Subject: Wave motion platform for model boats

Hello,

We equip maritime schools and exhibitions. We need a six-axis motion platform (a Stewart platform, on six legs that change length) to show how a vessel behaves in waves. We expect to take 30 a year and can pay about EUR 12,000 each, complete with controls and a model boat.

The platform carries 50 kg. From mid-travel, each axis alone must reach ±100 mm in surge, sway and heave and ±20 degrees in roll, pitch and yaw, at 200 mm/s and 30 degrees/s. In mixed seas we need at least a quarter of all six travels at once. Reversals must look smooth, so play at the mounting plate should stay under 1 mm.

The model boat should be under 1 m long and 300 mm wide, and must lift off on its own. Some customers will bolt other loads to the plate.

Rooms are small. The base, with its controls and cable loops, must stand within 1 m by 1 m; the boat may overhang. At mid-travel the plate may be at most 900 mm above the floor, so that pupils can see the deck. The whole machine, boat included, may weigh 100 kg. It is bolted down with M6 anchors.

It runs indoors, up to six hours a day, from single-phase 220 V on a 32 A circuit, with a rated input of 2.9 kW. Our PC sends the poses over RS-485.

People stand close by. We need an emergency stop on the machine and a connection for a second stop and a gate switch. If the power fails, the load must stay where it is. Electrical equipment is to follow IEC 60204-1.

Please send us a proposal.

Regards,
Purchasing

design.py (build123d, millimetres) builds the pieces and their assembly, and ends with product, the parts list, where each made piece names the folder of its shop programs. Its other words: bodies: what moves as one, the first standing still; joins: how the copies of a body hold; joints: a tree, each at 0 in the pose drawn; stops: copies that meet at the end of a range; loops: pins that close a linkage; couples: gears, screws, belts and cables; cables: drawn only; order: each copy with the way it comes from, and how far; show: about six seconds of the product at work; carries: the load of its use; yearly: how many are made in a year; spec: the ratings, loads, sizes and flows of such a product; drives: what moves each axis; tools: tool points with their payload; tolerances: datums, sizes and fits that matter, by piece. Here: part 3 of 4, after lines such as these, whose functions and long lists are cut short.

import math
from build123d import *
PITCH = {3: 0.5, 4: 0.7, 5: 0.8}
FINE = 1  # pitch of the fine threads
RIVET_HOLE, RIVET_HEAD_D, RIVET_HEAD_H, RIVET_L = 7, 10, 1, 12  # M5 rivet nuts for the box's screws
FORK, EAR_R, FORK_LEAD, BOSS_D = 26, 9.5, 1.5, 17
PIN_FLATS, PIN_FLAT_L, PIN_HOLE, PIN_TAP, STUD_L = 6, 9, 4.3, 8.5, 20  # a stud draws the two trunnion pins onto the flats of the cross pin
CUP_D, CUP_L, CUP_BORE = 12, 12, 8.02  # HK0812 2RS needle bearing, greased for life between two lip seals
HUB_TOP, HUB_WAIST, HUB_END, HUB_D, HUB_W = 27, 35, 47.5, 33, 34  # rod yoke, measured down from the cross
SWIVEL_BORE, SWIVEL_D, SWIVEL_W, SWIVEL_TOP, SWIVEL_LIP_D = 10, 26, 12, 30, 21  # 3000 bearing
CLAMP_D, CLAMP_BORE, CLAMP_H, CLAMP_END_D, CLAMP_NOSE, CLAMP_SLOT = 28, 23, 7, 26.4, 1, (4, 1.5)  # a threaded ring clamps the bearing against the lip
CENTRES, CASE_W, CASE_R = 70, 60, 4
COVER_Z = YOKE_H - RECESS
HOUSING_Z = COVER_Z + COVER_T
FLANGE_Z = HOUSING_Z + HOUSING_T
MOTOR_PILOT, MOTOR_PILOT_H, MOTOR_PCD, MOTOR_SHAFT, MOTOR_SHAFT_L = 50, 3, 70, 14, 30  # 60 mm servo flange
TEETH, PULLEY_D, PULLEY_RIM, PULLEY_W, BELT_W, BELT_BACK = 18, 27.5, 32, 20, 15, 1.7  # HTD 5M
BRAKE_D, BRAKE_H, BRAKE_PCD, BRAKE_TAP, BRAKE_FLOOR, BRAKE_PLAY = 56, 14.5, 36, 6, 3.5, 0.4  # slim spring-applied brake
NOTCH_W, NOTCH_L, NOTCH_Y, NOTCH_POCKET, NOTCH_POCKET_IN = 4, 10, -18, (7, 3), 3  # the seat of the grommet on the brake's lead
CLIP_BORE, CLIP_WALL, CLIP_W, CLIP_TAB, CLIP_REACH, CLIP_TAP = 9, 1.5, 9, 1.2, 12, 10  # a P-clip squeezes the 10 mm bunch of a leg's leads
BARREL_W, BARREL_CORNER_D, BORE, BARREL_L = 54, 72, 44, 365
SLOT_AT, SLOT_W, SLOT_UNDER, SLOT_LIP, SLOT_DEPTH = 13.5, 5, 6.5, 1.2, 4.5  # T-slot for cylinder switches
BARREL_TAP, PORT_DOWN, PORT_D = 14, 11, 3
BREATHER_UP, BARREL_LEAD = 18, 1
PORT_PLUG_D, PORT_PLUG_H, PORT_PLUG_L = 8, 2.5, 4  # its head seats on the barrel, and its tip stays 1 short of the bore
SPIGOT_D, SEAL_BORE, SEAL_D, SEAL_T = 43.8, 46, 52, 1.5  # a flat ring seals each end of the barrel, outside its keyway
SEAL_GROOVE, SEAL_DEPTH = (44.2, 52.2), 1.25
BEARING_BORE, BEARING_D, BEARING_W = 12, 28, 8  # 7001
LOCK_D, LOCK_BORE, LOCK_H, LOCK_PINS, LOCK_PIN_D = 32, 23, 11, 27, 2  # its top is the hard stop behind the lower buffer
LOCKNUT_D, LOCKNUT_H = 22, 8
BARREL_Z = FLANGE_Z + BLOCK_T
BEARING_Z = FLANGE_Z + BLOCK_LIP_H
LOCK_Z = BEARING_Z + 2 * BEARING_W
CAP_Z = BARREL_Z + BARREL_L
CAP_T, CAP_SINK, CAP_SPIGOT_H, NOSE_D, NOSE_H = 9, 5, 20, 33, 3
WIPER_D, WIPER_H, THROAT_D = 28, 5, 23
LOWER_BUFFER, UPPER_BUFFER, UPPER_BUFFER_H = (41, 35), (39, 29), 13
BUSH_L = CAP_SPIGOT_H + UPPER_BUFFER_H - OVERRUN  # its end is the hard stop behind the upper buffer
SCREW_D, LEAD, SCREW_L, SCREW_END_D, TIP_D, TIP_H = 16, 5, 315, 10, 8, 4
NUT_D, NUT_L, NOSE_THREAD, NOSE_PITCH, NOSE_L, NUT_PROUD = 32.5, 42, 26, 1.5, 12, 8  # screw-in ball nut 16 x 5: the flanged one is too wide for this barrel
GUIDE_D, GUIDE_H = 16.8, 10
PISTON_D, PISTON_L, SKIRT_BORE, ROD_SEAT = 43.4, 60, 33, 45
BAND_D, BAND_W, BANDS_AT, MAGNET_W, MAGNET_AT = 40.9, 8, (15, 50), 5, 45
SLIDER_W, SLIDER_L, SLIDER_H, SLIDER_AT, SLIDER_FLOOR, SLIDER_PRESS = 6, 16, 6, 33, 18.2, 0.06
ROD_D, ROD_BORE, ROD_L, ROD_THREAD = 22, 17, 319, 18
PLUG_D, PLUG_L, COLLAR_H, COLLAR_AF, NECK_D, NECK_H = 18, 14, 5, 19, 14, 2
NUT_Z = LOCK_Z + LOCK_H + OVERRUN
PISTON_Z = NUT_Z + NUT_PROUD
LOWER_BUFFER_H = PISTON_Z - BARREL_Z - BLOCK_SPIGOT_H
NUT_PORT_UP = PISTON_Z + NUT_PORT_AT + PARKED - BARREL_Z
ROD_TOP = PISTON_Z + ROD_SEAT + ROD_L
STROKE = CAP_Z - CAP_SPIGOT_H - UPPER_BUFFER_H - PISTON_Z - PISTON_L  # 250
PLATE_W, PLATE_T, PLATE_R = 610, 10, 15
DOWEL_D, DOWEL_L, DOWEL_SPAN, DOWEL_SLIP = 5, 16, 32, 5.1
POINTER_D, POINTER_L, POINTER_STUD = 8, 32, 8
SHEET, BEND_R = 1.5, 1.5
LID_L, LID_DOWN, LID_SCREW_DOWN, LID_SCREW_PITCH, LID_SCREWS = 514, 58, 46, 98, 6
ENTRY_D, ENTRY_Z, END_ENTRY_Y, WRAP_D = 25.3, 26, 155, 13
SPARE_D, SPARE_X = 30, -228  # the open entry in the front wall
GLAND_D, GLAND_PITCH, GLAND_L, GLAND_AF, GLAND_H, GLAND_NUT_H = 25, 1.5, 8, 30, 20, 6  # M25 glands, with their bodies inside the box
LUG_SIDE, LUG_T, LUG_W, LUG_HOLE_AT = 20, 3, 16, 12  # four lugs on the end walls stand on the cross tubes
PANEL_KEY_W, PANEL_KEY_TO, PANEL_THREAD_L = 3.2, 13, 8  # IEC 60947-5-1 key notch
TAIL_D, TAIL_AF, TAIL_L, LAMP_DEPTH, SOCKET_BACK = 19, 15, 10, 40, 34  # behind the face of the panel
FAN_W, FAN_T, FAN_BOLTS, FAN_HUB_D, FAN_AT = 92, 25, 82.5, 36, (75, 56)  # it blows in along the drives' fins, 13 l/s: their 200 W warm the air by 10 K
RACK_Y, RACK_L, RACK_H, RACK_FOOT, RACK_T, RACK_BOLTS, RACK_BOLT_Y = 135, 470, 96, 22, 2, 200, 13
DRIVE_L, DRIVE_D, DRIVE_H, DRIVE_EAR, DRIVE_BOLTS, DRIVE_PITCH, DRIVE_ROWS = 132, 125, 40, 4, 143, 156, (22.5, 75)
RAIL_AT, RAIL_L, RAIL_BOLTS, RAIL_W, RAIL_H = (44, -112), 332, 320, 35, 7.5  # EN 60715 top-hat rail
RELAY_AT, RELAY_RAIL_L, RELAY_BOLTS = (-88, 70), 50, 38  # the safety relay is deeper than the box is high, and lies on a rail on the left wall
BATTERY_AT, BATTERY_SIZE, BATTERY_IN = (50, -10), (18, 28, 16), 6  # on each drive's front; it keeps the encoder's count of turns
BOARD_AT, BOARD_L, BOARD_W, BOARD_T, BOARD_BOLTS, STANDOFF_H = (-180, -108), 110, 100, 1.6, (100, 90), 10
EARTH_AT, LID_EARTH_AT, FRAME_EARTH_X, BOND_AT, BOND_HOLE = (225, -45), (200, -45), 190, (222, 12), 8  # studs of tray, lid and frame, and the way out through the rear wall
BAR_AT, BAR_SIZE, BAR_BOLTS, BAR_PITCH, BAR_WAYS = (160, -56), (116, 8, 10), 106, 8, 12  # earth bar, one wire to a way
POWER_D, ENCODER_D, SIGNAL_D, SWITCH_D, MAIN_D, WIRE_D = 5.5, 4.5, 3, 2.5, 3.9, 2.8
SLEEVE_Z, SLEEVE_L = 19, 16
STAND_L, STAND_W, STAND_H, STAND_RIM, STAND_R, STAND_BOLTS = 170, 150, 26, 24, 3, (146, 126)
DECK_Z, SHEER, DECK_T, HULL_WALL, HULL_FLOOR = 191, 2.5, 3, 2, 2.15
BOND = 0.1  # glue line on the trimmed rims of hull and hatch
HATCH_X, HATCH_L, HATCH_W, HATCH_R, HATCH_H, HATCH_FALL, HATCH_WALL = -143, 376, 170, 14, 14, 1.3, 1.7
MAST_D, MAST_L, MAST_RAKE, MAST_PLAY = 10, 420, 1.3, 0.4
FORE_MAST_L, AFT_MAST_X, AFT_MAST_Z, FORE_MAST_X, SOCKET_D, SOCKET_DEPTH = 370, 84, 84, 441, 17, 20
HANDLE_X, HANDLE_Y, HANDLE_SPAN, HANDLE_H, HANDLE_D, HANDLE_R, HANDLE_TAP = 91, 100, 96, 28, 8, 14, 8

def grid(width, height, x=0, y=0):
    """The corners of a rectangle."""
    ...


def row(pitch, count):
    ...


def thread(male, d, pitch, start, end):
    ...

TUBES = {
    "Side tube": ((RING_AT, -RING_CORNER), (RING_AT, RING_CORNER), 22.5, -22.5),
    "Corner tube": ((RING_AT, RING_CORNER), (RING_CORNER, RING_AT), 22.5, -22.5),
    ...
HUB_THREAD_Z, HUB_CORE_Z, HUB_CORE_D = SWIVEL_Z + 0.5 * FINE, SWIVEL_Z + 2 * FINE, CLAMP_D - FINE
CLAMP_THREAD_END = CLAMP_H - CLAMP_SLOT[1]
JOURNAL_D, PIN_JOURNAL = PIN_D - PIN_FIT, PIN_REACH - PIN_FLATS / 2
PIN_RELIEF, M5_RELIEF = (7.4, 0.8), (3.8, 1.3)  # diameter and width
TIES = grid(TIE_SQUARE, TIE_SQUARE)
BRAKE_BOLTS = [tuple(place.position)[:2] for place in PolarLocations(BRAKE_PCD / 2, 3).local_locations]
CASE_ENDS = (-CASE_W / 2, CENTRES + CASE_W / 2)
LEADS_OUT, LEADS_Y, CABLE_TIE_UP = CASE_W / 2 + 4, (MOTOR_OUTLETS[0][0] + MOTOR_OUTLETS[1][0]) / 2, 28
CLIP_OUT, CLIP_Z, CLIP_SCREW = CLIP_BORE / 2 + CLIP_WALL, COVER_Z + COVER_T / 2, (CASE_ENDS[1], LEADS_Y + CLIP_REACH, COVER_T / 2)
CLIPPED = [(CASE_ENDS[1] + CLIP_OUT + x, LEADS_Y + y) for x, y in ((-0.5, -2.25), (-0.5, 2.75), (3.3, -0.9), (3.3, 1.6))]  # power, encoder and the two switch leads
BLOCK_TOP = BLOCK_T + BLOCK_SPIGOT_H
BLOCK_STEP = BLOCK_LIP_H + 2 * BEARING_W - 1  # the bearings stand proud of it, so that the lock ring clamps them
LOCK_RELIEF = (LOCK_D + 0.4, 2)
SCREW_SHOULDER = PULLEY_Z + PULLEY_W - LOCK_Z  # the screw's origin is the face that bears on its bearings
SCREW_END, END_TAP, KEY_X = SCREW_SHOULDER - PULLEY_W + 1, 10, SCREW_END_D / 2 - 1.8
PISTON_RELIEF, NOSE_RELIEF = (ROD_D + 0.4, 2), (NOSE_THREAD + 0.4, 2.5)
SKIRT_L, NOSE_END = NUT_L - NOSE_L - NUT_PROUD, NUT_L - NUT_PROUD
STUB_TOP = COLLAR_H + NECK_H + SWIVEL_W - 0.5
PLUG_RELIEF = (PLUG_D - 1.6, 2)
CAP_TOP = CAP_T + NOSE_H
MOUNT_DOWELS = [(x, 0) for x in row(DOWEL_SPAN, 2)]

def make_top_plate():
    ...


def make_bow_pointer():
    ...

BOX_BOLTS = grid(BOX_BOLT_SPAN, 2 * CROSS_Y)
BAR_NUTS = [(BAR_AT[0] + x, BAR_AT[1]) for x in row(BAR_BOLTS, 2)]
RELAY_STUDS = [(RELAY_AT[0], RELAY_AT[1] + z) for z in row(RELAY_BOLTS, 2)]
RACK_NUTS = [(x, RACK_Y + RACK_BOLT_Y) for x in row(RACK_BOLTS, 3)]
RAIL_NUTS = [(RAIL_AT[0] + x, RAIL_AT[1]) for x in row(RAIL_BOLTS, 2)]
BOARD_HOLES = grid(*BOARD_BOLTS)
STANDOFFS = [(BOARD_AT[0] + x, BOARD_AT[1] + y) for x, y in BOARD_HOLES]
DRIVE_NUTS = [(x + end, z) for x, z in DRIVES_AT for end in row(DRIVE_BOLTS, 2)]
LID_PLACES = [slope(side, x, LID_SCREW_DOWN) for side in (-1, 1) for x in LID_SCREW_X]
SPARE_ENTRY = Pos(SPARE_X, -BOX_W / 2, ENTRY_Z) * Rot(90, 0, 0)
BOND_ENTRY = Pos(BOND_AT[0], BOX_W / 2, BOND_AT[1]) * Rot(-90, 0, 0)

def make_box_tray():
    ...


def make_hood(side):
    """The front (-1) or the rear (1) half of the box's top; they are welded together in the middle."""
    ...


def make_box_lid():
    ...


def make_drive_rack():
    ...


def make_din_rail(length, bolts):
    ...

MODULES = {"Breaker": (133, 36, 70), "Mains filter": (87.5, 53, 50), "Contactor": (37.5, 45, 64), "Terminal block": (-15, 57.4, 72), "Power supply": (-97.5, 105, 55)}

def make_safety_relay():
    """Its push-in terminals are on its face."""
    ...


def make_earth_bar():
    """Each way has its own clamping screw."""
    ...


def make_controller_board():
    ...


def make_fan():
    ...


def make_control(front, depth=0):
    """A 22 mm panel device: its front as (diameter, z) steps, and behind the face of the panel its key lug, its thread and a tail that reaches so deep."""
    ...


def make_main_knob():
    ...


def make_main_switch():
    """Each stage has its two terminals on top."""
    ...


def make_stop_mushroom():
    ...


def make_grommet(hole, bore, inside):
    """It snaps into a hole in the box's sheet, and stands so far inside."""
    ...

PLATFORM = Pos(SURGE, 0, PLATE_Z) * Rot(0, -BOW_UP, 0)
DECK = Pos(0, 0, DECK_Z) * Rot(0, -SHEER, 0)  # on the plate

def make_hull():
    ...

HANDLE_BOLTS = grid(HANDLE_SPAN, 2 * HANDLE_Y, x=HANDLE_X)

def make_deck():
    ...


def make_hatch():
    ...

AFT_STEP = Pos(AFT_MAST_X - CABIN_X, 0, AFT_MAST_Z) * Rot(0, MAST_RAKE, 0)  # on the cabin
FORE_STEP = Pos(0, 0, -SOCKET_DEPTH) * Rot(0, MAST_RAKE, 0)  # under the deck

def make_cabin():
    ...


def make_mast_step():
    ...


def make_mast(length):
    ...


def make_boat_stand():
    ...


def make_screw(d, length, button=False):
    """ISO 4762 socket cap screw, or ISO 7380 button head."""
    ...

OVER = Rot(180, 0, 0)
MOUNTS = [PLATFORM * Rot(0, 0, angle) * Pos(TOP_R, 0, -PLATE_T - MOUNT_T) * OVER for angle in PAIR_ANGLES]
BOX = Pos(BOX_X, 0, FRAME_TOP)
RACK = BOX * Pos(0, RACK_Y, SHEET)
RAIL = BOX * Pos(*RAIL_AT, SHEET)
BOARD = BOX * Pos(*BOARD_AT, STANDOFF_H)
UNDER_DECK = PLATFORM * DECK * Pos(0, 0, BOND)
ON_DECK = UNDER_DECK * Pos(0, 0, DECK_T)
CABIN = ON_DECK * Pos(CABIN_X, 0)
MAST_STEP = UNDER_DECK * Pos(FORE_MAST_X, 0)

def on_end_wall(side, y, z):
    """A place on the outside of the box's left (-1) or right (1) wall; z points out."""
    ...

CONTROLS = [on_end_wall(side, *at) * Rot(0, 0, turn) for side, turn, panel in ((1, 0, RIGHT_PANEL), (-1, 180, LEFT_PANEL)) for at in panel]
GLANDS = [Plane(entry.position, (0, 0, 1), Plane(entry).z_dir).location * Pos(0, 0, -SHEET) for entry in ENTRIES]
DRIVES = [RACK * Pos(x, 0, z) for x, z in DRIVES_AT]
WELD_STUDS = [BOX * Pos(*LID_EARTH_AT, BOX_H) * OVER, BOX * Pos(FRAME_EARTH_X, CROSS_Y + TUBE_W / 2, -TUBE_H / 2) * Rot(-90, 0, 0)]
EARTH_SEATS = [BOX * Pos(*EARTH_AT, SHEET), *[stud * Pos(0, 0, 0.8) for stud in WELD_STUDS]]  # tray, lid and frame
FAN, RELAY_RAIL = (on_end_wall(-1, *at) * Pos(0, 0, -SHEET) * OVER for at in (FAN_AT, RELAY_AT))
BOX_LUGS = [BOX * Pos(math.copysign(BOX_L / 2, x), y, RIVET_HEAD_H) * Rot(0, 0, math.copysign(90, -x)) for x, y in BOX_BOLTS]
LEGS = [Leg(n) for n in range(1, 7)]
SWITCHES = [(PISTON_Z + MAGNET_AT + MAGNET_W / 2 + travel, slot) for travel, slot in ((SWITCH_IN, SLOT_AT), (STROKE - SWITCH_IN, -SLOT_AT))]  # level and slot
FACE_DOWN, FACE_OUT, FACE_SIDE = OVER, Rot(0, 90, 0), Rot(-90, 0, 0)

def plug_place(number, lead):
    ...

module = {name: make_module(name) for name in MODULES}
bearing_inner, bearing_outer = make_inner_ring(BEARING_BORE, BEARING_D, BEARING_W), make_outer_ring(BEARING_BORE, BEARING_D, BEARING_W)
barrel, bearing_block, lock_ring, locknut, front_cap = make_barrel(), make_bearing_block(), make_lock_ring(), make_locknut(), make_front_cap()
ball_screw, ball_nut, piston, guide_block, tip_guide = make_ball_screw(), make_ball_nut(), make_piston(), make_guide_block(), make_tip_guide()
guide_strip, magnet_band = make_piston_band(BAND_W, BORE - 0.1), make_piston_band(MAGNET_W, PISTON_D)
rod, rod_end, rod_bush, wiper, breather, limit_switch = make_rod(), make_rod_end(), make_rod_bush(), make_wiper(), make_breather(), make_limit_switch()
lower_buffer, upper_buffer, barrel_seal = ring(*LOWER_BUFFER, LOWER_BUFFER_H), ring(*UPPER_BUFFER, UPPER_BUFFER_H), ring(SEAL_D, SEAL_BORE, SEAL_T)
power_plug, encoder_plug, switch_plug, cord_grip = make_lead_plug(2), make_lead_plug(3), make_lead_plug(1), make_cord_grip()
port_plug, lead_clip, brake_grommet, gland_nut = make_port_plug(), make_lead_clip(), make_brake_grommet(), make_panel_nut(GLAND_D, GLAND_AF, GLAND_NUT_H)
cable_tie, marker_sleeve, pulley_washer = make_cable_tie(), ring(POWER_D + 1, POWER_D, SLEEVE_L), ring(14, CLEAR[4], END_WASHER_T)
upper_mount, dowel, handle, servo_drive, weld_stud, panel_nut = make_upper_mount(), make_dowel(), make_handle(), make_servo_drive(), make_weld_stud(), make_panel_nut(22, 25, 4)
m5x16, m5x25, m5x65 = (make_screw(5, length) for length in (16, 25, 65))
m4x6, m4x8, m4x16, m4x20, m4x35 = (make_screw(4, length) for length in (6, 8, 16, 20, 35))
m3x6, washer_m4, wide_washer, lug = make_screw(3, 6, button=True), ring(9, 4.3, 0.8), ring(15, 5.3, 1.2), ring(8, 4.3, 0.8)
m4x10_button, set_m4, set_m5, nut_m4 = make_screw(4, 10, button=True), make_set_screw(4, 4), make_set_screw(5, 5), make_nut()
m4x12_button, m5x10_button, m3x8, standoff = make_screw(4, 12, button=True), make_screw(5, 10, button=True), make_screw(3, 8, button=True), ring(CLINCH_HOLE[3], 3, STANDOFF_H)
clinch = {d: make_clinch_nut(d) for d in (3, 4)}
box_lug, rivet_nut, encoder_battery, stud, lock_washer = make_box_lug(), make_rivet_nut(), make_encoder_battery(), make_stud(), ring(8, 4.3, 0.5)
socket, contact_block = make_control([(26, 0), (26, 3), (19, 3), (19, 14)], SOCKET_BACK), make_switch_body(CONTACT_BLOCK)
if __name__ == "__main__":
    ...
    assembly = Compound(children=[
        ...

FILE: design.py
        *[leg.at(z) * bearing_inner for leg in LEGS for z in (BEARING_Z, BEARING_Z + BEARING_W)],  # Screw bearing inner ring
        *[leg.at(LOCK_Z) * lock_ring for leg in LEGS],  # Lock ring
        *[leg.at(BEARING_Z) * locknut for leg in LEGS],  # Locknut
        *[leg.at(PISTON_Z - LOWER_BUFFER_H) * lower_buffer for leg in LEGS],  # Lower buffer
        *[leg.at(LOCK_Z) * ball_screw for leg in LEGS],  # Ball screw
        *[leg.at(LOCK_Z + SCREW_L) * tip_guide for leg in LEGS],  # Tip guide
        *[leg.at(LOCK_Z + SCREW_L + GUIDE_H) * m4x16 for leg in LEGS],  # Tip screw
        *[leg.on_rod(NUT_Z) * ball_nut for leg in LEGS],  # Ball nut
        *[leg.on_rod(PISTON_Z) * piston for leg in LEGS],  # Piston
        *[leg.on_rod(PISTON_Z + at) * guide_strip for leg in LEGS for at in BANDS_AT],  # Guide strip
        *[leg.on_rod(PISTON_Z + MAGNET_AT) * magnet_band for leg in LEGS],  # Magnet band
        *[leg.on_rod(PISTON_Z + SLIDER_AT, -SLIDER_FLOOR) * Rot(0, -90, 0) * guide_block for leg in LEGS],  # Guide block
        *[leg.on_rod(PISTON_Z + ROD_SEAT) * rod for leg in LEGS],  # Rod
        *[leg.on_rod(ROD_TOP) * rod_end for leg in LEGS],  # Rod end
        *[leg.at(BARREL_Z) * barrel for leg in LEGS],  # Barrel
        *[leg.at(z) * barrel_seal for leg in LEGS for z in (BARREL_Z - SEAL_DEPTH, CAP_Z + SEAL_DEPTH - SEAL_T)],  # Barrel seal
        *[leg.at(BARREL_Z + BREATHER_UP, 0, BARREL_W / 2) * FACE_SIDE * breather for leg in LEGS],  # Breather
        *[leg.at(z, slot, SLOT_DEPTH - BARREL_W / 2) * limit_switch for leg in LEGS for z, slot in SWITCHES],  # Limit switch
        *[leg.at(CAP_Z - PORT_DOWN, SPIGOT_D / 2 + 5) * FACE_OUT * set_m5 for leg in LEGS],  # Grease plug
        *[leg.at(BARREL_Z + NUT_PORT_UP, 0, BARREL_W / 2) * FACE_SIDE * port_plug for leg in LEGS],  # Nut grease plug
        *[leg.at(CAP_Z) * front_cap for leg in LEGS],  # Front cap
        *[leg.at(CAP_Z + CAP_T - CAP_SINK, *bolt) * m5x16 for leg in LEGS for bolt in TIES],  # Cap screw
        *[leg.at(CAP_Z - BUSH_L) * rod_bush for leg in LEGS],  # Rod bush
        *[leg.at(CAP_Z + CAP_TOP - WIPER_H) * wiper for leg in LEGS],  # Wiper
        *[leg.at(CAP_Z - CAP_SPIGOT_H - UPPER_BUFFER_H) * upper_buffer for leg in LEGS],  # Upper buffer
        *[plug_place(leg.n, 0) * power_plug for leg in LEGS],  # Power plug
        *[plug_place(leg.n, 1) * encoder_plug for leg in LEGS],  # Encoder plug
        *[plug_place(leg.n, 2) * switch_plug for leg in LEGS],  # Switch plug
        *[leg.at(FLANGE_Z + CABLE_TIE_UP, CENTRES + LEADS_OUT, LEADS_Y) * cable_tie for leg in LEGS],  # Cable tie
        *[leg.at(SLEEVE_Z, *CLIPPED[0]) * marker_sleeve for leg in LEGS],  # Marker sleeve

        *[leg.at(CLIP_Z, CASE_ENDS[1], LEADS_Y) * lead_clip for leg in LEGS],  # Lead clamp
        *[leg.at(COVER_Z, CLIP_TAB) * Pos(CLIP_SCREW) * FACE_OUT * m3x6 for leg in LEGS],  # Lead clamp screw
        *[leg.at(HOUSING_Z - NOTCH_W, CASE_ENDS[1], NOTCH_Y) * brake_grommet for leg in LEGS],  # Brake grommet

        PLATFORM * make_top_plate(),  # Top plate-1
        *[place * upper_mount for place in MOUNTS],  # Upper mount
        *[place * Pos(x, y, -DOWEL_L - 2) * dowel for place in MOUNTS for x, y in MOUNT_DOWELS],  # Dowel
        PLATFORM * Pos(PLATE_W / 2, 0, -PLATE_T / 2) * FACE_OUT * make_bow_pointer(),  # Bow pointer-1
        PLATFORM * make_boat_stand(),  # Boat stand-1
        *[PLATFORM * Pos(x, y, -PLATE_T) * FACE_DOWN * make_screw(5, 20) for x, y in grid(*STAND_BOLTS)],  # Stand screw
        PLATFORM * DECK * make_hull(),  # Hull-1
        *[PLATFORM * Pos(x, y, STAND_H + HULL_FLOOR) * wide_washer for x, y in grid(*STAND_BOLTS)],  # Hull washer
        *[PLATFORM * Pos(x, y, STAND_H + HULL_FLOOR + 1.2) * make_screw(5, 12) for x, y in grid(*STAND_BOLTS)],  # Hull screw
        UNDER_DECK * make_deck(),  # Deck-1
        ON_DECK * Pos(HATCH_X, 0, BOND) * make_hatch(),  # Hatch-1
        CABIN * make_cabin(),  # Cabin-1
        MAST_STEP * make_mast_step(),  # Mast step-1
        CABIN * AFT_STEP * make_mast(MAST_L),  # Aft mast-1
        MAST_STEP * FORE_STEP * make_mast(FORE_MAST_L),  # Fore mast-1
        *[ON_DECK * Pos(HANDLE_X, y) * handle for y in row(2 * HANDLE_Y, 2)],  # Handle
        *[UNDER_DECK * Pos(bolt) * FACE_DOWN * m4x10_button for bolt in HANDLE_BOLTS],  # Handle screw

        BOX * make_box_tray(),  # Box tray-1
        BOX * make_hood(-1),  # Front hood-1
        BOX * make_hood(1),  # Rear hood-1
        BOX * make_box_lid(),  # Box lid-1
        *[place * box_lug for place in BOX_LUGS],  # Box lug
        *[BOX * Pos(bolt) * rivet_nut for bolt in BOX_BOLTS],  # Box nut
        *[BOX * Pos(x, y, RIVET_HEAD_H + LUG_T) * m5x16 for x, y in BOX_BOLTS],  # Box screw
        *[BOX * place * Pos(0, 0, -SHEET) * FACE_DOWN * clinch[3] for place in LID_PLACES],  # Lid nut
        *[BOX * place * Pos(0, 0, SHEET) * m3x6 for place in LID_PLACES],  # Lid screw
        *[BOX * Pos(nut) * FACE_DOWN * clinch[4] for nut in RACK_NUTS + RAIL_NUTS + BAR_NUTS],  # Floor nut
        *[BOX * Pos(x, y, SHEET + t) * m4x6 for nuts, t in ((RACK_NUTS, RACK_T), (RAIL_NUTS, 1)) for x, y in nuts],  # Floor screw
        RACK * make_drive_rack(),  # Drive rack-1
        *[RACK * Pos(x, RACK_T, z) * FACE_SIDE * clinch[4] for x, z in DRIVE_NUTS],  # Rack nut
        *[place * servo_drive for place in DRIVES],  # Servo drive
        *[place * Pos(BATTERY_AT[0], BATTERY_IN - DRIVE_D, BATTERY_AT[1]) * encoder_battery for place in DRIVES],  # Encoder battery
        *[RACK * Pos(x, -DRIVE_EAR, z) * Rot(90, 0, 0) * m4x8 for x, z in DRIVE_NUTS],  # Drive screw
        RAIL * make_din_rail(RAIL_L, RAIL_BOLTS),  # DIN rail-1
        RAIL * Pos(MODULES["Breaker"][0], 0, RAIL_H) * module["Breaker"],  # Breaker-1
        RAIL * Pos(MODULES["Mains filter"][0], 0, RAIL_H) * module["Mains filter"],  # Mains filter-1
        RAIL * Pos(MODULES["Contactor"][0], 0, RAIL_H) * module["Contactor"],  # Contactor-1
        RAIL * Pos(MODULES["Terminal block"][0], 0, RAIL_H) * module["Terminal block"],  # Terminal block-1
        RAIL * Pos(MODULES["Power supply"][0], 0, RAIL_H) * module["Power supply"],  # Power supply-1
        RELAY_RAIL * make_din_rail(RELAY_RAIL_L, RELAY_BOLTS),  # Relay rail-1
        RELAY_RAIL * Pos(0, 0, RAIL_H) * make_safety_relay(),  # Safety relay-1
        *[on_end_wall(-1, *at) * OVER * stud for at in RELAY_STUDS],  # Relay stud
        *[on_end_wall(-1, *at) * OVER * Pos(0, 0, SHEET + 1) * nut_m4 for at in RELAY_STUDS],  # Relay nut
        BOARD * make_controller_board(),  # Controller board-1
        *[BOX * Pos(at) * standoff for at in STANDOFFS],  # Standoff
        *[BOARD * Pos(x, y, BOARD_T) * m3x6 for x, y in BOARD_HOLES],  # Board screw
        BOX * Pos(*BAR_AT, SHEET) * make_earth_bar(),  # Earth bar-1
        *[BOX * Pos(x, y, SHEET + BAR_SIZE[2]) * m4x16 for x, y in BAR_NUTS],  # Earth bar screw
        BOX * Pos(EARTH_AT) * stud,  # Earth stud-1
        *[place * weld_stud for place in WELD_STUDS],  # Earth weld stud
        *[place * lug for place in EARTH_SEATS],  # Earth lug
        *[place * Pos(0, 0, 0.8) * lock_washer for place in EARTH_SEATS],  # Earth lock washer
        *[place * Pos(0, 0, 1.3) * nut_m4 for place in EARTH_SEATS],  # Earth nut
        BOX * BOND_ENTRY * make_grommet(BOND_HOLE, MAIN_D, 2.5),  # Earth grommet-1
        FAN * make_fan(),  # Fan-1
        *[FAN * Pos(x, y, -SHEET) * FACE_DOWN * m4x35 for x, y in grid(FAN_BOLTS, FAN_BOLTS)],  # Fan screw
        *[FAN * Pos(x, y, FAN_T) * nut_m4 for x, y in grid(FAN_BOLTS, FAN_BOLTS)],  # Fan nut
        CONTROLS[0] * make_main_knob(),  # Main switch knob-1
        CONTROLS[0] * make_main_switch(),  # Main switch-1
        CONTROLS[1] * make_control([(30, 0), (30, 11), (23, 11), (23, 17), (21, 18)]),  # Start button-1
        CONTROLS[1] * contact_block,  # Start contact block-1
        CONTROLS[2] * make_control([(30, 0), (30, 14)]),  # Emergency stop button-1
        CONTROLS[2] * Pos(0, 0, 14) * make_stop_mushroom(),  # Emergency stop mushroom-1
        CONTROLS[2] * contact_block,  # Stop contact block-1
        CONTROLS[3] * make_control([(29, 0), (29, 8), (24, 8), (24, 14), (18, 17)], LAMP_DEPTH),  # Fault lamp-1
        CONTROLS[4] * make_control([(27, 0), (27, 3), (20, 3), (20, 6), (25, 6), (25, 17), (21, 17), (21, 34), (12, 48)], SOCKET_BACK),  # Mains plug-1
        CONTROLS[5] * socket,  # Host socket-1
        CONTROLS[6] * socket,  # Remote stop socket-1
        *[place * Pos(0, 0, -SHEET) * FACE_DOWN * panel_nut for place in CONTROLS],  # Panel nut
        BOX * SPARE_ENTRY * make_grommet(SPARE_D, SPARE_D - 6, 2.5),  # Grommet-1
        *[place * cord_grip for place in GLANDS],  # Cord grip
        *[place * Pos(0, 0, SHEET) * gland_nut for place in GLANDS],  # Gland nut
    ])


# ---------------------------------------------------------------- pieces

def made(name, material, finish, **more):
    return {name: {"folder": name.lower().replace(" ", "_"), "material": material, "finish": finish, **more}}


def bought(name, what, finish="blackened steel", **more):
    return {name: {"bought": what, "finish": finish, **more}}


def along_z(male, d, start, end, pitch=FINE, x=0, y=0):
    return thread(male, d, pitch, [x, y, start], [x, y, end])


ALUMINIUM, BLACK, WHITE, CREAM = "aluminium 6061-T6", "#202124 paint", "#f4f4f6 paint", "#ebece4 paint"
ANODISED, NATURAL = "#202124 anodised aluminium", "#dfe1e4 anodised aluminium"
MOTOR_NAME = "AC servo motor 60 mm flange 220 V 400 W 1.27 N m 3000 rpm, 17-bit multi-turn absolute encoder with battery lead"
BRAKE_NAME = "slim spring-applied holding brake 56 x 14.5, 24 V 7 W, 1.3 N m, bore 14 with keyway"
SCREW_NAME = "ball screw 16 x 5 C7 with screw-in nut M26x1.5, free of backlash by oversize balls, ends machined"
BEARING_NAME, SWIVEL_NAME = "angular contact ball bearing 7001 2RS 12x28x8", "double-row angular contact ball bearing 3000 2RS 10x26x12"
STOP_NAME = "emergency stop operator 22 mm, latching, with key lug"
PANEL_THREAD = [along_z(True, 22, 0, -PANEL_THREAD_L)]
PIECES = {
    **{key: value for name in TUBES for key, value in made(name, "mild steel S235", BLACK).items()},
    **made("Foot plate", "mild steel S235", BLACK),
    **made("Gusset", "mild steel S235", BLACK),
    **made("Joint pad", "mild steel S235", BLACK),
    **made("Joint yoke", "steel C45", "blackened steel"),
    **made("Rod yoke", "steel C45", "blackened steel", threads=[along_z(False, CLAMP_D, -HUB_END, HUB_THREAD_Z)]),
    **made("Swivel lock ring", "steel C45", "blackened steel", threads=[along_z(True, CLAMP_D, CLAMP_NOSE, CLAMP_THREAD_END)]),
    **made("Cross", "alloy steel 42CrMo4", "blackened steel"),
    **made("Cross pin", "case-hardening steel 16MnCr5", "steel"),
    **made("Trunnion pin", "case-hardening steel 16MnCr5", "steel", threads=[along_z(False, 4, -PIN_JOURNAL, PIN_TAP - PIN_JOURNAL, PITCH[4])]),
    **made("Belt housing", ALUMINIUM, ANODISED),
    **made("Belt cover", ALUMINIUM, ANODISED),
    **made("Brake cover", ALUMINIUM, ANODISED),
    **made("Bearing block", ALUMINIUM, ANODISED, threads=[along_z(False, LOCK_D, BLOCK_TOP, BLOCK_STEP + LOCK_RELIEF[1])]),
    **made("Lock ring", "steel C45", "blackened steel", threads=[along_z(True, LOCK_D, 0, LOCK_H)]),
    **made("Barrel", "aluminium 6063-T6", NATURAL),
    **made("Front cap", ALUMINIUM, ANODISED),
    **made("Piston", ALUMINIUM, "aluminium", threads=[along_z(False, ROD_D, PISTON_L, ROD_SEAT + PISTON_RELIEF[1]), along_z(False, NOSE_THREAD, SKIRT_L, NOSE_END, NOSE_PITCH)]),
    **made("Guide block", "acetal (POM)", "white plastic"),
    **made("Tip guide", "acetal (POM)", "white plastic"),
    **made("Rod", "steel C45", "chrome", threads=[along_z(True, ROD_D, 0, ROD_THREAD), along_z(False, PLUG_D, ROD_L, ROD_L - PLUG_L - 2)]),
    **made("Rod end", "alloy steel 42CrMo4", "blackened steel", threads=[along_z(True, PLUG_D, -PLUG_RELIEF[1], -PLUG_L)]),
    **made("Rod bush", "phosphor bronze", "bronze"),
    **made("Top plate", ALUMINIUM, CREAM, threads=[thread(False, 5, PITCH[5], [PLATE_W / 2, 0, -PLATE_T / 2], [PLATE_W / 2 - POINTER_STUD - 1.5, 0, -PLATE_T / 2])]),
    **made("Upper mount", ALUMINIUM, ANODISED),
    **made("Bow pointer", "steel C45", WHITE, threads=[along_z(True, 5, -M5_RELIEF[1], -POINTER_STUD, PITCH[5])]),
    **made("Boat stand", ALUMINIUM, NATURAL),
    **made("Hull", "ABS", "#f4f4f6 plastic"),
    **made("Deck", "ABS", "#f4f4f6 plastic"),
    **made("Hatch", "ABS", "#f4f4f6 plastic"),
    **made("Cabin", "PA12", WHITE),
    **made("Mast step", "PA12", "white plastic"),
    **made("Aft mast", "ABS", "#f4f4f6 plastic"),
    **made("Fore mast", "ABS", "#f4f4f6 plastic"),
    **made("Handle", "mild steel S235", BLACK),
    **made("Box tray", "steel DC01", BLACK),
    **made("Front hood", "steel DC01", BLACK),
    **made("Rear hood", "steel DC01", BLACK),
    **made("Box lug", "mild steel S235", BLACK),
    **made("Box lid", "steel DC01", CREAM),
    **made("Drive rack", "galvanised steel DX51D", "zinc steel"),
    **made("Controller board", "FR4", "green"),

    **bought("Servo motor", MOTOR_NAME, "#26272b paint", material="aluminium", grams=1000),
    **bought("Motor shaft", MOTOR_NAME, "steel", material="steel", grams=70),
    **bought("Brake", BRAKE_NAME, "zinc steel", material="steel", grams=185, threads=[along_z(False, 3, 0, BRAKE_TAP, PITCH[3], x, y) for x, y in BRAKE_BOLTS]),
    **bought("Brake disc", BRAKE_NAME, "steel", material="steel", grams=20),
    **bought("Ball screw", SCREW_NAME, "steel", material="steel", grams=500,
             threads=[along_z(True, BEARING_BORE, SCREW_SHOULDER, 1 - 2 * BEARING_W), along_z(False, 4, SCREW_L + TIP_H, SCREW_L + TIP_H - 12, PITCH[4]),
                      along_z(False, 4, SCREW_END, SCREW_END + END_TAP, PITCH[4])]),
    **bought("Ball nut", SCREW_NAME, "steel", material="steel", grams=160, threads=[along_z(True, NOSE_THREAD, NUT_L - NOSE_L, NUT_L, NOSE_PITCH)]),
    **bought("Screw bearing outer ring", BEARING_NAME, "steel", material="steel", grams=14),
    **bought("Screw bearing inner ring", BEARING_NAME, "steel", material="steel", grams=7),
    **bought("Swivel bearing outer ring", SWIVEL_NAME, "steel", material="steel", grams=20),
    **bought("Swivel bearing inner ring", SWIVEL_NAME, "steel", material="steel", grams=9),
    **bought("Needle bearing", "drawn-cup needle roller bearing HK0812 2RS 8x12x12, sealed both sides, with grease for oscillating motion", "steel", material="steel", grams=4),
    **bought("Thrust washer", "bronze thrust washer 8x14x1", "bronze", material="bronze"),
    **bought("Locknut", "precision locknut M12x1", material="steel", threads=[along_z(False, BEARING_BORE, 0, -LOCKNUT_H)]),
    **bought("Motor pulley", "timing pulley HTD 5M, 18 teeth, 15 wide, one flange, bore 14 with keyway", "aluminium", material="aluminium",
             threads=[thread(False, 4, PITCH[4], [0, PULLEY_D / 2 - 2, PULLEY_W / 2], [0, MOTOR_SHAFT / 2, PULLEY_W / 2])]),
    **bought("Screw pulley", "timing pulley HTD 5M, 18 teeth, 15 wide, one flange, bore 10 with keyway", "aluminium", material="aluminium"),
    **bought("Belt", "toothed belt HTD 5M, 230 long, 15 wide", "black rubber", material="rubber"),
    **bought("Key", "DIN 6885 parallel key 3x3x14", "steel", material="steel"),
    **bought("Guide strip", "PTFE guide band 8 x 1.5, cut from the roll", "#7a5a3a plastic", material="PTFE", flexible=True),
    **bought("Magnet band", "rubber-bonded piston magnet band 5 x 1.25", "black rubber", material="rubber"),
    **bought("Lower buffer", "buffer ring 35 x 41 x 14, 80 Shore A", "black rubber", material="rubber NBR"),
    **bought("Upper buffer", "buffer ring 29 x 39 x 13, 80 Shore A", "black rubber", material="rubber NBR"),
    **bought("Wiper", "rod wiper 22 x 28 x 5/7", "black rubber", material="rubber NBR"),
    **bought("Barrel seal", "flat sealing ring 46 x 52 x 1.5", "black rubber", material="rubber NBR"),
    **bought("Breather", "flat sintered breather plug M5", "bronze", material="bronze", threads=[along_z(True, 5, 0, -4.5, PITCH[5])]),
    **bought("Nut grease plug", "headed blanking plug M5 with captive sealing ring", "stainless steel", material="brass", threads=[along_z(True, 5, 0, -PORT_PLUG_L, PITCH[5])]),
    **bought("Limit switch", "magnetic limit switch for a cylinder's T-slot, 24 V NC, with cam clamp", "black plastic", material="PA6", grams=6),
    **bought("Power plug", "keyed 6-pole plug pair 250 V 10.5 A, for motor and brake", "white plastic", material="PA6", grams=8),
    **bought("Encoder plug", "keyed 9-pole plug pair, for the encoder", "white plastic", material="PA6", grams=10),
    **bought("Switch plug", "keyed 3-pole plug pair, for the limit switches", "black plastic", material="PA6", grams=5),
    **bought("Cable tie", "cable tie 3.6 wide", "white plastic", material="PA6", flexible=True),
    **bought("Lead clamp", "rubber-lined steel P-clip, bore 9, 9 wide", material="steel", grams=3),
    **bought("Brake grommet", "slip-in strain-relief grommet for a 2.5 mm lead", "black rubber", material="rubber NBR"),
    **bought("Marker sleeve", "heat-shrink marker sleeve 16 long", "white plastic", material="HDPE", flexible=True),
    **bought("Servo drive", "AC servo drive 220 V 400 W, 2.8 A, 10 A peak, CANopen, 24 V logic supply, two-channel safe torque off, overtravel inputs, torque limit, "
             "alarm contact closed on 24 V alone (no mains and safe torque off are no alarm), 24 V brake output, built-in chopper and braking resistor 50 W", "#3a3d42 plastic", material="PC-ABS V0", grams=800),
    **bought("Encoder battery", "encoder battery 3.6 V, primary cell ER14250 in its clip-in holder with plug contacts", "black plastic", material="PA6 V0", grams=15),
    **bought("DIN rail", "top-hat rail EN 60715 35 x 7.5, 332 long", "zinc steel", material="steel"),
    **bought("Relay rail", "top-hat rail EN 60715 35 x 7.5, 50 long", "zinc steel", material="steel"),
    **bought("Breaker", "circuit breaker 2-pole 230 V C25 A, rail clip", "light grey plastic", material="PA6 V0", grams=220),
    **bought("Mains filter", "mains filter 250 V 30 A, rail clip", "light grey plastic", material="PA6 V0", grams=300),
    **bought("Contactor", "contactor 2-pole 230 V 40 A with mirror contact, coil 24 V, rail clip", "light grey plastic", material="PA6 V0", grams=330),
    **bought("Terminal block", "seven double-level fuse terminals 8.2 wide, L fused T 8 A and N, six of them bridged for 32 A, 230 V, rail clip", "grey plastic", material="PA6 V0", grams=230),
    **bought("Safety relay", "safety relay 24 V, two channels, feedback loop, four contacts 6 A, 22.5 x 99 x 114.5, rail clip", "yellow plastic", material="PA6 V0", grams=200),
    **bought("Power supply", "power supply 230 V to 24 V 6.25 A 150 W, rail clip", "dark grey plastic", material="PC V0", grams=310),
    **bought("Earth bar", "earth bar with 12 screw terminals to 6 mm2", "brass", material="brass"),
    **bought("Fan", "fan 92 x 25, 24 V 4.8 W, 26 l/s", "black plastic", material="PBT-GF30", grams=100),
    **bought("Main switch", "rotary cam switch 2-pole 250 V 32 A, 48 x 48 x 60, clips on its 22 mm operator", "grey plastic", material="PA6 V0", grams=140),
    **bought("Main switch knob", "rotary operator 22 mm, with key lug", "black plastic", material="PA6 V0", grams=25, threads=PANEL_THREAD),
    **bought("Start button", "push operator 22 mm, with key lug", "#1f8a4c plastic", material="PA6 V0", grams=20, threads=PANEL_THREAD),
    **bought("Start contact block", "contact block 1 NO 24 V, clips on its 22 mm operator", "grey plastic", material="PA6 V0", grams=20),
    **bought("Stop contact block", "contact block 2 NC 24 V, positive opening, opens if it leaves its 22 mm operator, on which it clips", "grey plastic", material="PA6 V0", grams=30),
    **bought("Emergency stop button", STOP_NAME, "#f0a030 plastic", material="PA6 V0", grams=25, threads=PANEL_THREAD),
    **bought("Emergency stop mushroom", STOP_NAME, "#d8261e plastic", material="PA6 V0", grams=10),
    **bought("Fault lamp", "indicator lamp 22 mm, LED 24 V 0.5 W", "#7a1a18 plastic", material="PC V0", grams=20, threads=PANEL_THREAD),
    **bought("Mains plug", "circular mains connector 3-pole 250 V 30 A, socket and plug with cord grip", "zinc steel", material="zinc", grams=70, threads=PANEL_THREAD),  # its supply cord is fitted on site
    **bought("Host socket", "circular socket 4-pole, for RS-485", "zinc steel", material="zinc", grams=30, threads=PANEL_THREAD),
    **bought("Remote stop socket", "circular socket 6-pole, for two stop channels and start, 24 V", "zinc steel", material="zinc", grams=30, threads=PANEL_THREAD),
    **bought("Panel nut", "panel nut M22x1", "zinc steel", material="brass", threads=[along_z(False, 22, 0, 4)]),
    **bought("Grommet", "cable grommet for a 30 mm hole", "black rubber", material="rubber EPDM"),
    **bought("Earth grommet", "cable grommet for an 8 mm hole", "black rubber", material="rubber EPDM"),
    **bought("Cord grip", "split cable gland M25x1.5 with a rubber insert for cables of 5.5, 4.5 and 3, strain relief to EN 62444", "black plastic", material="PA6 V0", grams=20,
             threads=[along_z(True, GLAND_D, 0, GLAND_L, GLAND_PITCH)]),
    **bought("Gland nut", "gland locknut M25x1.5", "black plastic", material="PA6 V0", threads=[along_z(False, GLAND_D, 0, GLAND_NUT_H, GLAND_PITCH)]),
    **bought("Earth weld stud", "weld stud ISO 13918 PT M4x8", "copper", material="steel", threads=[along_z(True, 4, 0.8, 8, PITCH[4])]),
    **bought("Earth lug", "ring terminal M4 for 4 mm2", "zinc steel", material="copper"),
    **bought("Earth lock washer", "serrated lock washer DIN 6798 A 4.3", "zinc steel", material="spring steel"),
    **bought("Box nut", "blind rivet nut M5, flat head", "zinc steel", material="steel", threads=[along_z(False, 5, RIVET_HEAD_H, -RIVET_L, PITCH[5])]),

    **bought("Yoke screw", "ISO4762 M5x16"), **bought("Cap screw", "ISO4762 M5x16"), **bought("Mount screw", "ISO4762 M5x25"), **bought("Tie screw", "ISO4762 M5x65"),
    **bought("Box screw", "ISO4762 M5x16"), **bought("Stand screw", "ISO4762 M5x20"), **bought("Hull screw", "ISO4762 M5x12"), **bought("Hull washer", "large washer ISO 7093 5.3 x 15 x 1.2", "zinc steel", material="steel"),
    **bought("Cover screw", "ISO4762 M4x20"), **bought("Brake cover screw", "ISO4762 M4x16"), **bought("Brake screw", "ISO7380 M3x8"), **bought("Trunnion stud", "ROD M4x20"),
    **bought("Pulley screw", "ISO7380 M4x12"), **bought("Pulley washer", "shaft-end washer 4.5 x 14 x 3", "zinc steel", material="steel"), **bought("Lead clamp screw", "ISO7380 M3x6"),
    **bought("Motor screw", "ISO4762 M4x16"), **bought("Motor washer", "ISO7089 M4"), **bought("Tip screw", "ISO4762 M4x16"),
    **bought("Floor screw", "ISO4762 M4x6"), **bought("Drive screw", "ISO4762 M4x8"), **bought("Fan screw", "ISO4762 M4x35"), **bought("Earth bar screw", "ISO4762 M4x16"),
    **bought("Swivel screw", "ISO7380 M5x10"), **bought("Handle screw", "ISO7380 M4x10"), **bought("Swivel washer", "large washer ISO 7093 5.3 x 15 x 1.2", "zinc steel", material="steel"),
    **bought("Lid screw", "ISO7380 M3x6", "stainless steel"), **bought("Board screw", "ISO7380 M3x6", "stainless steel"),
    **bought("Pulley set screw", "ISO4026 M4x4"), **bought("Grease plug", "ISO4026 M5x5", "stainless steel"), **bought("Dowel", "ISO2338 5x16", "steel"),
    **bought("Relay stud", "STUD M4x12", "zinc steel"), **bought("Relay nut", "ISO4032 M4", "zinc steel"),
    **bought("Floor nut", "CLINCH M4", "zinc steel"), **bought("Rack nut", "CLINCH M4", "zinc steel"), **bought("Lid nut", "CLINCH M3", "zinc steel"),
    **bought("Standoff", "STANDOFF M3x10", "zinc steel"), **bought("Earth stud", "STUD M4x12", "zinc steel"), **bought("Earth nut", "ISO4032 M4", "zinc steel"), **bought("Fan nut", "ISO4032 M4", "zinc steel"),
}


# ---------------------------------------------------------------- links, joins and order of assembly

def copies(name, count, first=1):
    return [f"{name}-{k}" for k in range(first, first + count)]


def put(what, way=None, travel=30):
    what = [what] if isinstance(what, str) else what
    return {"put": what, "from": list(way), "travel": travel} if way is not None else {"put": what}


def put_by(what, *moves):
    return {"put": [what] if isinstance(what, str) else what, "path": [list(move) for move in moves]}


def group(name, *steps):
    return {"group": name, "steps": list(steps)}


def outward(place):
    return Plane(place).z_dir


UP, DOWN, NORMAL, DECK_UP = Vector(0, 0, 1), Vector(0, 0, -1), outward(PLATFORM), outward(ON_DECK)
bodies, joins, joints, loops, couples, stops, drives = {"frame": ["Foot plate-1"]}, [], [], [], [], [], []

# The frame is MIG welded in a jig
FOOT_RING = ["Foot front tube", "Foot stub tube", "Foot cross tube", "Foot side tube"]
order = [put(copies("Foot plate", 4)), put(copies("Corner tube", 4, 5), UP, 50), *[put(copies(name, 4), UP, 50) for name in FOOT_RING],
         put(copies("Corner tube", 4), UP, 50), put(copies("Side tube", 4), UP, 50), put(copies("Cross tube", 2), UP, 50), put(copies("Stub tube", 6), UP, 50),
         put(["Long bearer tube-1", *copies("Short bearer tube", 2), *copies("Corner bearer tube", 2)], UP, 50), put(copies("Gusset", 8), UP, 90), put(copies("Joint pad", 3), UP),
         *[put(f"{name}-{k}", (0, 1, 0), 15) for name, k in (("Earth weld stud", 2), ("Earth lug", 3), ("Earth lock washer", 3), ("Earth nut", 3))], put(copies("Box nut", 4), UP, 15)]
welds = []
for k, (end, flank, cross_tube, stub) in enumerate(((1, 2, 1, 5), (3, 2, 1, 1), (3, 4, 2, 2), (1, 4, 2, 6)), 1):
    foot = [f"Corner tube-{k + 4}", *[f"{name}-{k}" for name in FOOT_RING]]
    over = [f"Corner tube-{k}", f"Side tube-{flank}", f"Stub tube-{stub}", f"Cross tube-{cross_tube}", f"Side tube-{end}"]
    welds += [*zip(foot, foot[1:] + foot[:1]), *zip(foot, over), *[(f"Foot plate-{k}", name) for name in foot]]
    welds += [(over[0], over[1]), (over[1], over[2]), (over[2], over[3]), (over[3], over[4]), (over[4], over[0])]
    welds += [(gusset_copy, name) for gusset_copy in copies("Gusset", 2, 2 * k - 1) for name in (f"Foot plate-{k}", foot[0], over[0])]
for k, (flank, corner, pad) in enumerate(((2, 1, 1), (4, 4, 3)), 1):
    welds += [(f"Stub tube-{k + 2}", name) for name in (f"Cross tube-{k}", f"Side tube-{flank}", f"Short bearer tube-{k}")]
    welds += [(f"Stub tube-{k + 4}", name) for name in (f"Short bearer tube-{k}", f"Corner bearer tube-{k}")]
    welds += [(f"Corner bearer tube-{k}", f"Corner tube-{corner}"), ("Long bearer tube-1", f"Cross tube-{k}")]
    welds += [(f"Joint pad-{pad}", name) for name in (f"Side tube-{flank}", f"Stub tube-{k + 4}", f"Short bearer tube-{k}", f"Corner bearer tube-{k}")]
welds += [("Joint pad-2", "Side tube-3"), ("Joint pad-2", "Long bearer tube-1"), ("Earth weld stud-2", "Cross tube-1")]
joins += [[a, b, "weld"] for a, b in welds] + [[nut, f"Cross tube-{k // 2 + 1}", "crimp"] for k, nut in enumerate(copies("Box nut", 4))]

bodies["platform"] = ["Top plate-1", *copies("Upper mount", 3), *copies("Dowel", 6), "Bow pointer-1", "Boat stand-1", *copies("Stand screw", 4), "Hull-1", *copies("Hull washer", 4),
                      *copies("Hull screw", 4), "Deck-1", "Hatch-1", "Cabin-1", "Mast step-1", "Aft mast-1", "Fore mast-1", *copies("Handle", 2), *copies("Handle screw", 4), *copies("Mount screw", 24)]
plate_steps = [put("Top plate-1"), put("Bow pointer-1", Plane(PLATFORM).x_dir)]
for k in range(1, 4):
    joins += [[dowel_copy, f"Upper mount-{k}", "press"] for dowel_copy in copies("Dowel", 2, 2 * k - 1)]
    plate_steps += [group(f"mount {k}", put(f"Upper mount-{k}"), put(copies("Dowel", 2, 2 * k - 1), NORMAL)), put(f"@mount {k}", -NORMAL)]
upper_pins = []

# Every thread of the legs and their joints goes in with medium thread lock: screws, studs, ball nut, rod, rod end, lock rings and locknut
# Only the grease plugs go in dry, each tight on a seat: the bush's on the cap's spigot, the ball nut's under its head
# Lost motion of a leg, from its four pivots and the end play of its crosses: about 0.2 when its load reverses; the swivel bearing is clamped by both rings
# A fixture holds the legs at their lean and their upper crosses square until the plate is pinned to them
for leg in LEGS:
    n, up, down = leg.n, leg.way, -leg.way
    one = lambda *names: [f"{name}-{n}" for name in names]
    some = lambda name, count: copies(name, count, count * (n - 1) + 1)
    frame_yoke, leg_yoke, plate_yoke = some("Joint yoke", 3)
    yokes = [frame_yoke, leg_yoke, f"Rod yoke-{n}", plate_yoke]
    cups, washers, pins, yoke_screws = some("Needle bearing", 8), some("Thrust washer", 8), some("Trunnion pin", 4), some("Yoke screw", 8)
    cross_blocks, cross_pins, studs, seals = some("Cross", 2), some("Cross pin", 2), some("Trunnion stud", 2), some("Barrel seal", 2)
    outer_rings, inner_rings = some("Screw bearing outer ring", 2), some("Screw bearing inner ring", 2)

    bodies["frame"] += [frame_yoke, *cups[:2], *yoke_screws[:4]]
    bodies["platform"] += [plate_yoke, *cups[6:]]
    bodies[f"lower cross {n}"] = [cross_blocks[0], cross_pins[0], studs[0], *pins[:2], *washers[:4]]
    bodies[f"cylinder {n}"] = [*one("Barrel", "Belt cover", "Belt housing", "Servo motor", "Belt", "Bearing block", "Lock ring", "Lower buffer", "Front cap", "Rod bush", "Wiper", "Upper buffer", "Grease plug"),
                               *one("Breather", "Nut grease plug", "Brake cover", "Brake", "Brake grommet", "Lead clamp", "Lead clamp screw"),
                               *some("Brake cover screw", 4), *some("Brake screw", 3), *some("Motor washer", 4),
                               *one("Power plug", "Encoder plug", "Switch plug", "Cable tie", "Marker sleeve"),  # they hang on the motor's leads, and are counted to its link
                               leg_yoke, *cups[2:4], *yoke_screws[4:], *outer_rings, *seals, *some("Tie screw", 4), *some("Cover screw", 4), *some("Motor screw", 4), *some("Cap screw", 4), *some("Limit switch", 2)]
    bodies[f"rotor {n}"] = one("Motor shaft", "Motor pulley", "Pulley set screw", "Brake disc")
    bodies[f"spindle {n}"] = [*one("Ball screw", "Locknut", "Key", "Screw pulley", "Pulley washer", "Pulley screw", "Tip guide", "Tip screw"), *inner_rings]
    bodies[f"rod {n}"] = [*one("Rod", "Ball nut", "Piston", "Magnet band", "Guide block", "Rod end", "Swivel bearing inner ring", "Swivel washer", "Swivel screw"), *some("Guide strip", 2)]
    bodies[f"rod yoke {n}"] = [*one("Rod yoke", "Swivel bearing outer ring", "Swivel lock ring"), *cups[4:6]]
    bodies[f"upper cross {n}"] = [cross_blocks[1], cross_pins[1], studs[1], *pins[2:], *washers[4:]]

    joins += [[cup, yokes[k // 2], "press"] for k, cup in enumerate(cups)] + [[washer, cross_blocks[k // 4], "glue"] for k, washer in enumerate(washers)]
    joins += [[*one(a, b), how] for a, b, how in (("Rod bush", "Front cap", "press"), ("Wiper", "Front cap", "press"), ("Upper buffer", "Front cap", "glue"), ("Lower buffer", "Bearing block", "glue"),
                                                  ("Guide block", "Piston", "press"))]  # the keyway's floor keeps the block in its pocket
    joins += [[switch, f"Barrel-{n}", "clamp"] for switch in some("Limit switch", 2)]

    # The pivots and tilts have no drive and no range of their own; the yokes pass each other up to 59 degrees on both axes at once, or 75 with 42
    # A stroke's range lies between its buffers. The controller takes and jogs poses only: 100 mm and 20 degrees on each axis, and no leg beyond its switches.
    #   In all of these the upper yokes keep 18 degrees in hand on both axes, and the load puts 390 N on a leg at most. No mix of strokes between the switches makes yokes meet.
    #   As on every such platform, mixes of nearly full strokes would lay a barrel against the box, or reach the dead centre at 90 degrees of yaw (alternate legs 197 apart).
    # The datum of each leg is its lower switch and the next index of its encoder (CiA 402 homing method 1). A drive that has lost its count allows homing only:
    #   all six run in together at 10 mm/s and 700 N, each as far as its switch, which only makes the legs more alike.
    #   A switch holds only while the magnet is beside it. A leg that lay under its switch, as after work on its brake or belt, stalls on the buffer; it then runs out 25 mm and homes again.
    # The board stops all six if a leg lags by 2 mm, or if the lengths that it reads back give no permitted pose.
    # The drives' torque is limited to the rated 1350 N, at which the pins are bent with 100 MPa.
    hinge = lambda name, on, moves, at, axis: {"name": f"{name} {n}", "type": "hinge", "on": on, "moves": moves, "at": at, "axis": axis}
    joints += [hinge("lower pivot", "frame", f"lower cross {n}", leg.foot, leg.lower_pivot),
               hinge("lower tilt", f"lower cross {n}", f"cylinder {n}", leg.foot, leg.lower_tilt),
               {"name": f"stroke {n}", "type": "slide", "on": f"cylinder {n}", "moves": f"rod {n}", "at": leg.at(CAP_Z).position, "axis": up, "range": [-leg.out, STROKE - leg.out]},
               hinge("screw", f"cylinder {n}", f"spindle {n}", leg.at(BEARING_Z + BEARING_W).position, up),
               hinge("motor", f"cylinder {n}", f"rotor {n}", leg.at(FLANGE_Z, CENTRES).position, up),
               hinge("swivel", f"rod {n}", f"rod yoke {n}", leg.on_rod(STUB_TOP + ROD_TOP - SWIVEL_W / 2).position, up),
               hinge("upper tilt", f"rod yoke {n}", f"upper cross {n}", leg.head, leg.upper_tilt)]
    if n == 1:
        joints.append(hinge("upper pivot", "upper cross 1", "platform", leg.head, leg.upper_pivot))
    else:  # a trunnion pin in each ear closes the loop
        loops += [{"between": [f"upper cross {n}", "platform"], "at": (ear * Pos(0, 0, (FORK + CUP_L) / 2)).position, "axis": leg.upper_pivot} for ear in leg.ears[6:]]
    couples += [{"follows": f"screw {n}", "drive": f"stroke {n}", "ratio": -360 / LEAD, "between": one("Ball screw", "Ball nut"), "unit": True},
                {"follows": f"motor {n}", "drive": f"screw {n}", "between": one("Motor pulley", "Screw pulley"), "belt": f"Belt-{n}"}]
    stops += [{"joint": f"stroke {n}", "at": -leg.out, "between": one("Piston", "Lower buffer")}, {"joint": f"stroke {n}", "at": STROKE - leg.out, "between": one("Piston", "Upper buffer")}]
    # 1.27 N m, 3.8 at peak, and 3000 rpm on a lead of 5 at 85% efficiency
    drives.append({"joint": f"stroke {n}", "by": one("Servo motor", "Motor shaft"), "rated": 1350, "peak": 4000, "speed": 250, "brake": True})

    from_ears = lambda parts, k, travel: [put(parts[i], outward(leg.ears[i]), travel) for i in (2 * k, 2 * k + 1)]
    yoke_group = lambda k, *more: group(f"yoke {n}.{k}", put(yokes[k]), *from_ears(cups, k, 16), *more)
    order += [yoke_group(0), put(f"@yoke {n}.0", UP), put(yoke_screws[:4], UP, 60)]
    plate_steps += [yoke_group(3), put(f"@yoke {n}.3", -NORMAL), put(some("Mount screw", 4), -NORMAL, 70)]
    cross_group = lambda k: group(f"cross {n}.{k}", put(cross_blocks[k]), *from_ears(washers, 2 * k, 10), *from_ears(washers, 2 * k + 1, 10))
    cross_pin_step = lambda k: put(cross_pins[k], outward(leg.cross_pins[k]), 54)
    trunnion_steps = lambda k: [group(f"trunnion {n}.{k}", put(pins[2 * k]), put(studs[k], -outward(leg.ears[6 * k]), 10)),
                                put(f"@trunnion {n}.{k}", outward(leg.ears[6 * k]), 38), put(pins[2 * k + 1], outward(leg.ears[6 * k + 1]), 26)]
    upper_pins += trunnion_steps(1)
    leg.steps = [
        group(f"leg {n}",
              put(one("Ball screw", "Ball nut")), put(one("Piston"), up, 220), put(one("Tip guide"), up), put(one("Tip screw"), up),
              *[{"put": bands, "in_place": "wound"} for bands in (one("Magnet band"), some("Guide strip", 2))], put(one("Guide block"), -leg.motor_side, 12), put(one("Rod"), up, 160),
              group(f"block {n}", put(one("Bearing block")), *[put(list(rings), up, 35) for rings in zip(outer_rings, inner_rings)], put(one("Lock ring"), up), put(one("Lower buffer"), up), put(seals[0], up)),
              put(f"@block {n}", down, 70), put(one("Locknut"), down, 40), put(one("Key"), leg.motor_side, 10),
              put(one("Barrel"), up, 620), put(some("Limit switch", 2), -leg.lower_tilt, 10), put(one("Breather", "Nut grease plug"), leg.lower_tilt, 10),
              group(f"cap {n}", put(one("Front cap")), put(one("Rod bush"), down, 35), put(one("Wiper"), up, 10), put(seals[1], down, 35), put(one("Upper buffer"), down, 15)),
              put(f"@cap {n}", up, 280), put(some("Cap screw", 4), up), put(one("Grease plug"), leg.motor_side, 10), put(one("Rod end"), up, 20),
              yoke_group(2, put(one("Swivel bearing outer ring", "Swivel bearing inner ring"), down, 20), put(one("Swivel lock ring"), down, 10)),
              put(f"@yoke {n}.2", up, 20), put(one("Swivel washer"), up, 45), put(one("Swivel screw"), up, 50),
              put(one("Belt housing"), down, 35), put(some("Tie screw", 4), down, 80),
              group(f"motor {n}", put(one("Servo motor", "Motor shaft")), put(one("Motor pulley"), down), put(one("Pulley set screw"), leg.lower_tilt, 15)),
              put(f"@motor {n}", up, 40), *[put(some("Motor washer", 4)[k:k + 2], side * leg.lower_tilt, 12) for k, side in ((0, 1), (2, -1))], put(some("Motor screw", 4), up, 100),
              # the motor stands toward the screw until the belt and the second pulley are in; then it is drawn away and screwed tight
              put(one("Belt"), down), put(one("Screw pulley"), down), put(one("Pulley washer"), down), put(one("Pulley screw"), down),
              group(f"brake {n}", put(one("Brake cover")), put(one("Brake", "Brake disc"), up, 15), put(some("Brake screw", 3), down, 15), put(one("Brake grommet"), up, 10)),
              put(f"@brake {n}", down), put(some("Brake cover screw", 4), down),  # the brake centres itself on the shaft before its own screws are drawn tight
              put(one("Lead clamp"), leg.motor_side, 15), put(one("Lead clamp screw"), leg.motor_side, 15), put(one("Belt cover"), down), put(some("Cover screw", 4), down),
              yoke_group(1), put(f"@yoke {n}.1", down), put(yoke_screws[4:], down, 60),
              cross_group(0), put(f"@cross {n}.0", down), cross_pin_step(0), cross_group(1), put(f"@cross {n}.1", up), cross_pin_step(1)),
        put(f"@leg {n}", UP), *trunnion_steps(0)]

order += [step for leg in LEGS for step in leg.steps]
order += [group("plate", *plate_steps), put("@plate", NORMAL), *upper_pins]

# The box is TIG welded at its ends, filled, wired with its six harnesses in their split glands, and slid in between the legs; every lead of a leg parts at a plug
HOODS = ["Front hood-1", "Rear hood-1"]
joins += [[*HOODS, "weld"], *[[name, "Box tray-1", "weld"] for name in HOODS + copies("Box lug", 4)]]
joins += [[name, "Box tray-1", "press"] for name in (*copies("Floor nut", 7), *copies("Standoff", 4), *copies("Relay stud", 2), "Earth stud-1")]
joins += [[name, HOODS[k // LID_SCREWS], "press"] for k, name in enumerate(copies("Lid nut", 12))] + [[name, "Drive rack-1", "press"] for name in copies("Rack nut", 12)]
joins += [[f"{name}-1", "DIN rail-1", "clamp"] for name in MODULES] + [["Safety relay-1", "Relay rail-1", "clamp"]]  # each grips its rail with its own spring clip
joins += [[battery, drive, "clamp"] for battery, drive in zip(copies("Encoder battery", 6), copies("Servo drive", 6))]  # by the holder's clip
SWITCH_BODIES = {"Main switch-1": "Main switch knob-1", "Start contact block-1": "Start button-1", "Stop contact block-1": "Emergency stop button-1"}
joins += [[*pair, "snap"] for pair in SWITCH_BODIES.items()]
joins += [["Grommet-1", "Front hood-1", "snap"], ["Earth grommet-1", "Rear hood-1", "snap"], ["Earth weld stud-1", "Box lid-1", "weld"]]
RIGHT, BACK = Vector(1, 0, 0), Vector(0, 1, 0)
FRONTS = [["Main switch knob-1"], ["Start button-1"], ["Emergency stop button-1", "Emergency stop mushroom-1"], ["Fault lamp-1"], ["Mains plug-1"], ["Host socket-1"], ["Remote stop socket-1"]]
order += [
    group("box",
          put("Box tray-1"), put(copies("Floor nut", 7), DOWN, 10), put([*copies("Standoff", 4), "Earth stud-1"], DOWN, 15), put(copies("Relay stud", 2), -RIGHT, 15),
          *[step for k, hood in enumerate(HOODS) for step in (group(f"hood {k}", put(hood), put(copies("Lid nut", 6, 1 + 6 * k), -outward(LID_PLACES[6 * k]), 10)), put(f"@hood {k}", UP, 120))],
          *[put(name, Plane(place).y_dir, 10) for name, place in zip(copies("Box lug", 4), BOX_LUGS)],
          put("Grommet-1", -BACK, 10), put("Earth grommet-1", BACK, 10),
          *[step for k, place in enumerate(GLANDS, 1)
            for step in (put_by(f"Cord grip-{k}", -20 * outward(place), (BOX.position + ENTRY_Z * UP - place.position) / 2, 110 * UP), put(f"Gland nut-{k}", outward(place), 25))],
          *[step for k, (front, place) in enumerate(zip(FRONTS, CONTROLS), 1) for step in (put(front, outward(place), 40), put_by(f"Panel nut-{k}", -60 * outward(place), 100 * UP))],
          put_by(list(SWITCH_BODIES), -60 * RIGHT, 100 * UP), put_by("Fan-1", 60 * RIGHT, 110 * UP), put(copies("Fan screw", 4), -RIGHT, 40), put_by(copies("Fan nut", 4), 40 * RIGHT, 110 * UP),
          *[put(name, UP, 120) for name in ("Earth lug-1", "Earth lock washer-1", "Earth nut-1", "Earth bar-1", copies("Earth bar screw", 2))],
          put("Controller board-1", UP, 120), put(copies("Board screw", 4), UP, 120),
          group("relay", put("Relay rail-1"), put("Safety relay-1", UP, 40)), put_by("@relay", 60 * RIGHT, 80 * UP), put_by(copies("Relay nut", 2), 130 * RIGHT, 80 * UP),
          group("switchgear", put("DIN rail-1"), *[put(f"{name}-1", -RIGHT, RAIL_L) for name in MODULES]),
          put("@switchgear", UP, 120), put(copies("Floor screw", 2, 4), UP, 120),
          group("drives", put("Drive rack-1"), put(copies("Rack nut", 12), BACK, 10), put(copies("Servo drive", 6), -BACK), put(copies("Drive screw", 12), -BACK, 140),
                put(copies("Encoder battery", 6), -BACK, 10)),
          put("@drives", UP, 120), put(copies("Floor screw", 3), UP, 120),
          group("lid", put("Box lid-1"), *[put(name, DOWN, 15) for name in ("Earth weld stud-1", "Earth lug-2", "Earth lock washer-2", "Earth nut-2")]),
          put("@lid", UP, 50), *[put(copies("Lid screw", 6, 1 + 6 * k), outward(LID_PLACES[6 * k]), 10) for k in (0, 1)]),
    put_by("@box", 10 * UP, 700 * RIGHT), *[put_by(name, 20 * UP, math.copysign(400, x) * RIGHT) for name, (x, _) in zip(copies("Box screw", 4), BOX_BOLTS)],
    *[put([f"{lead} plug-{leg.n}" for lead in ("Power", "Encoder", "Switch")], leg.lower_pivot, 120) for leg in LEGS],
    {"put": [*copies("Cable tie", 6), *copies("Marker sleeve", 6)], "in_place": "tied"}]
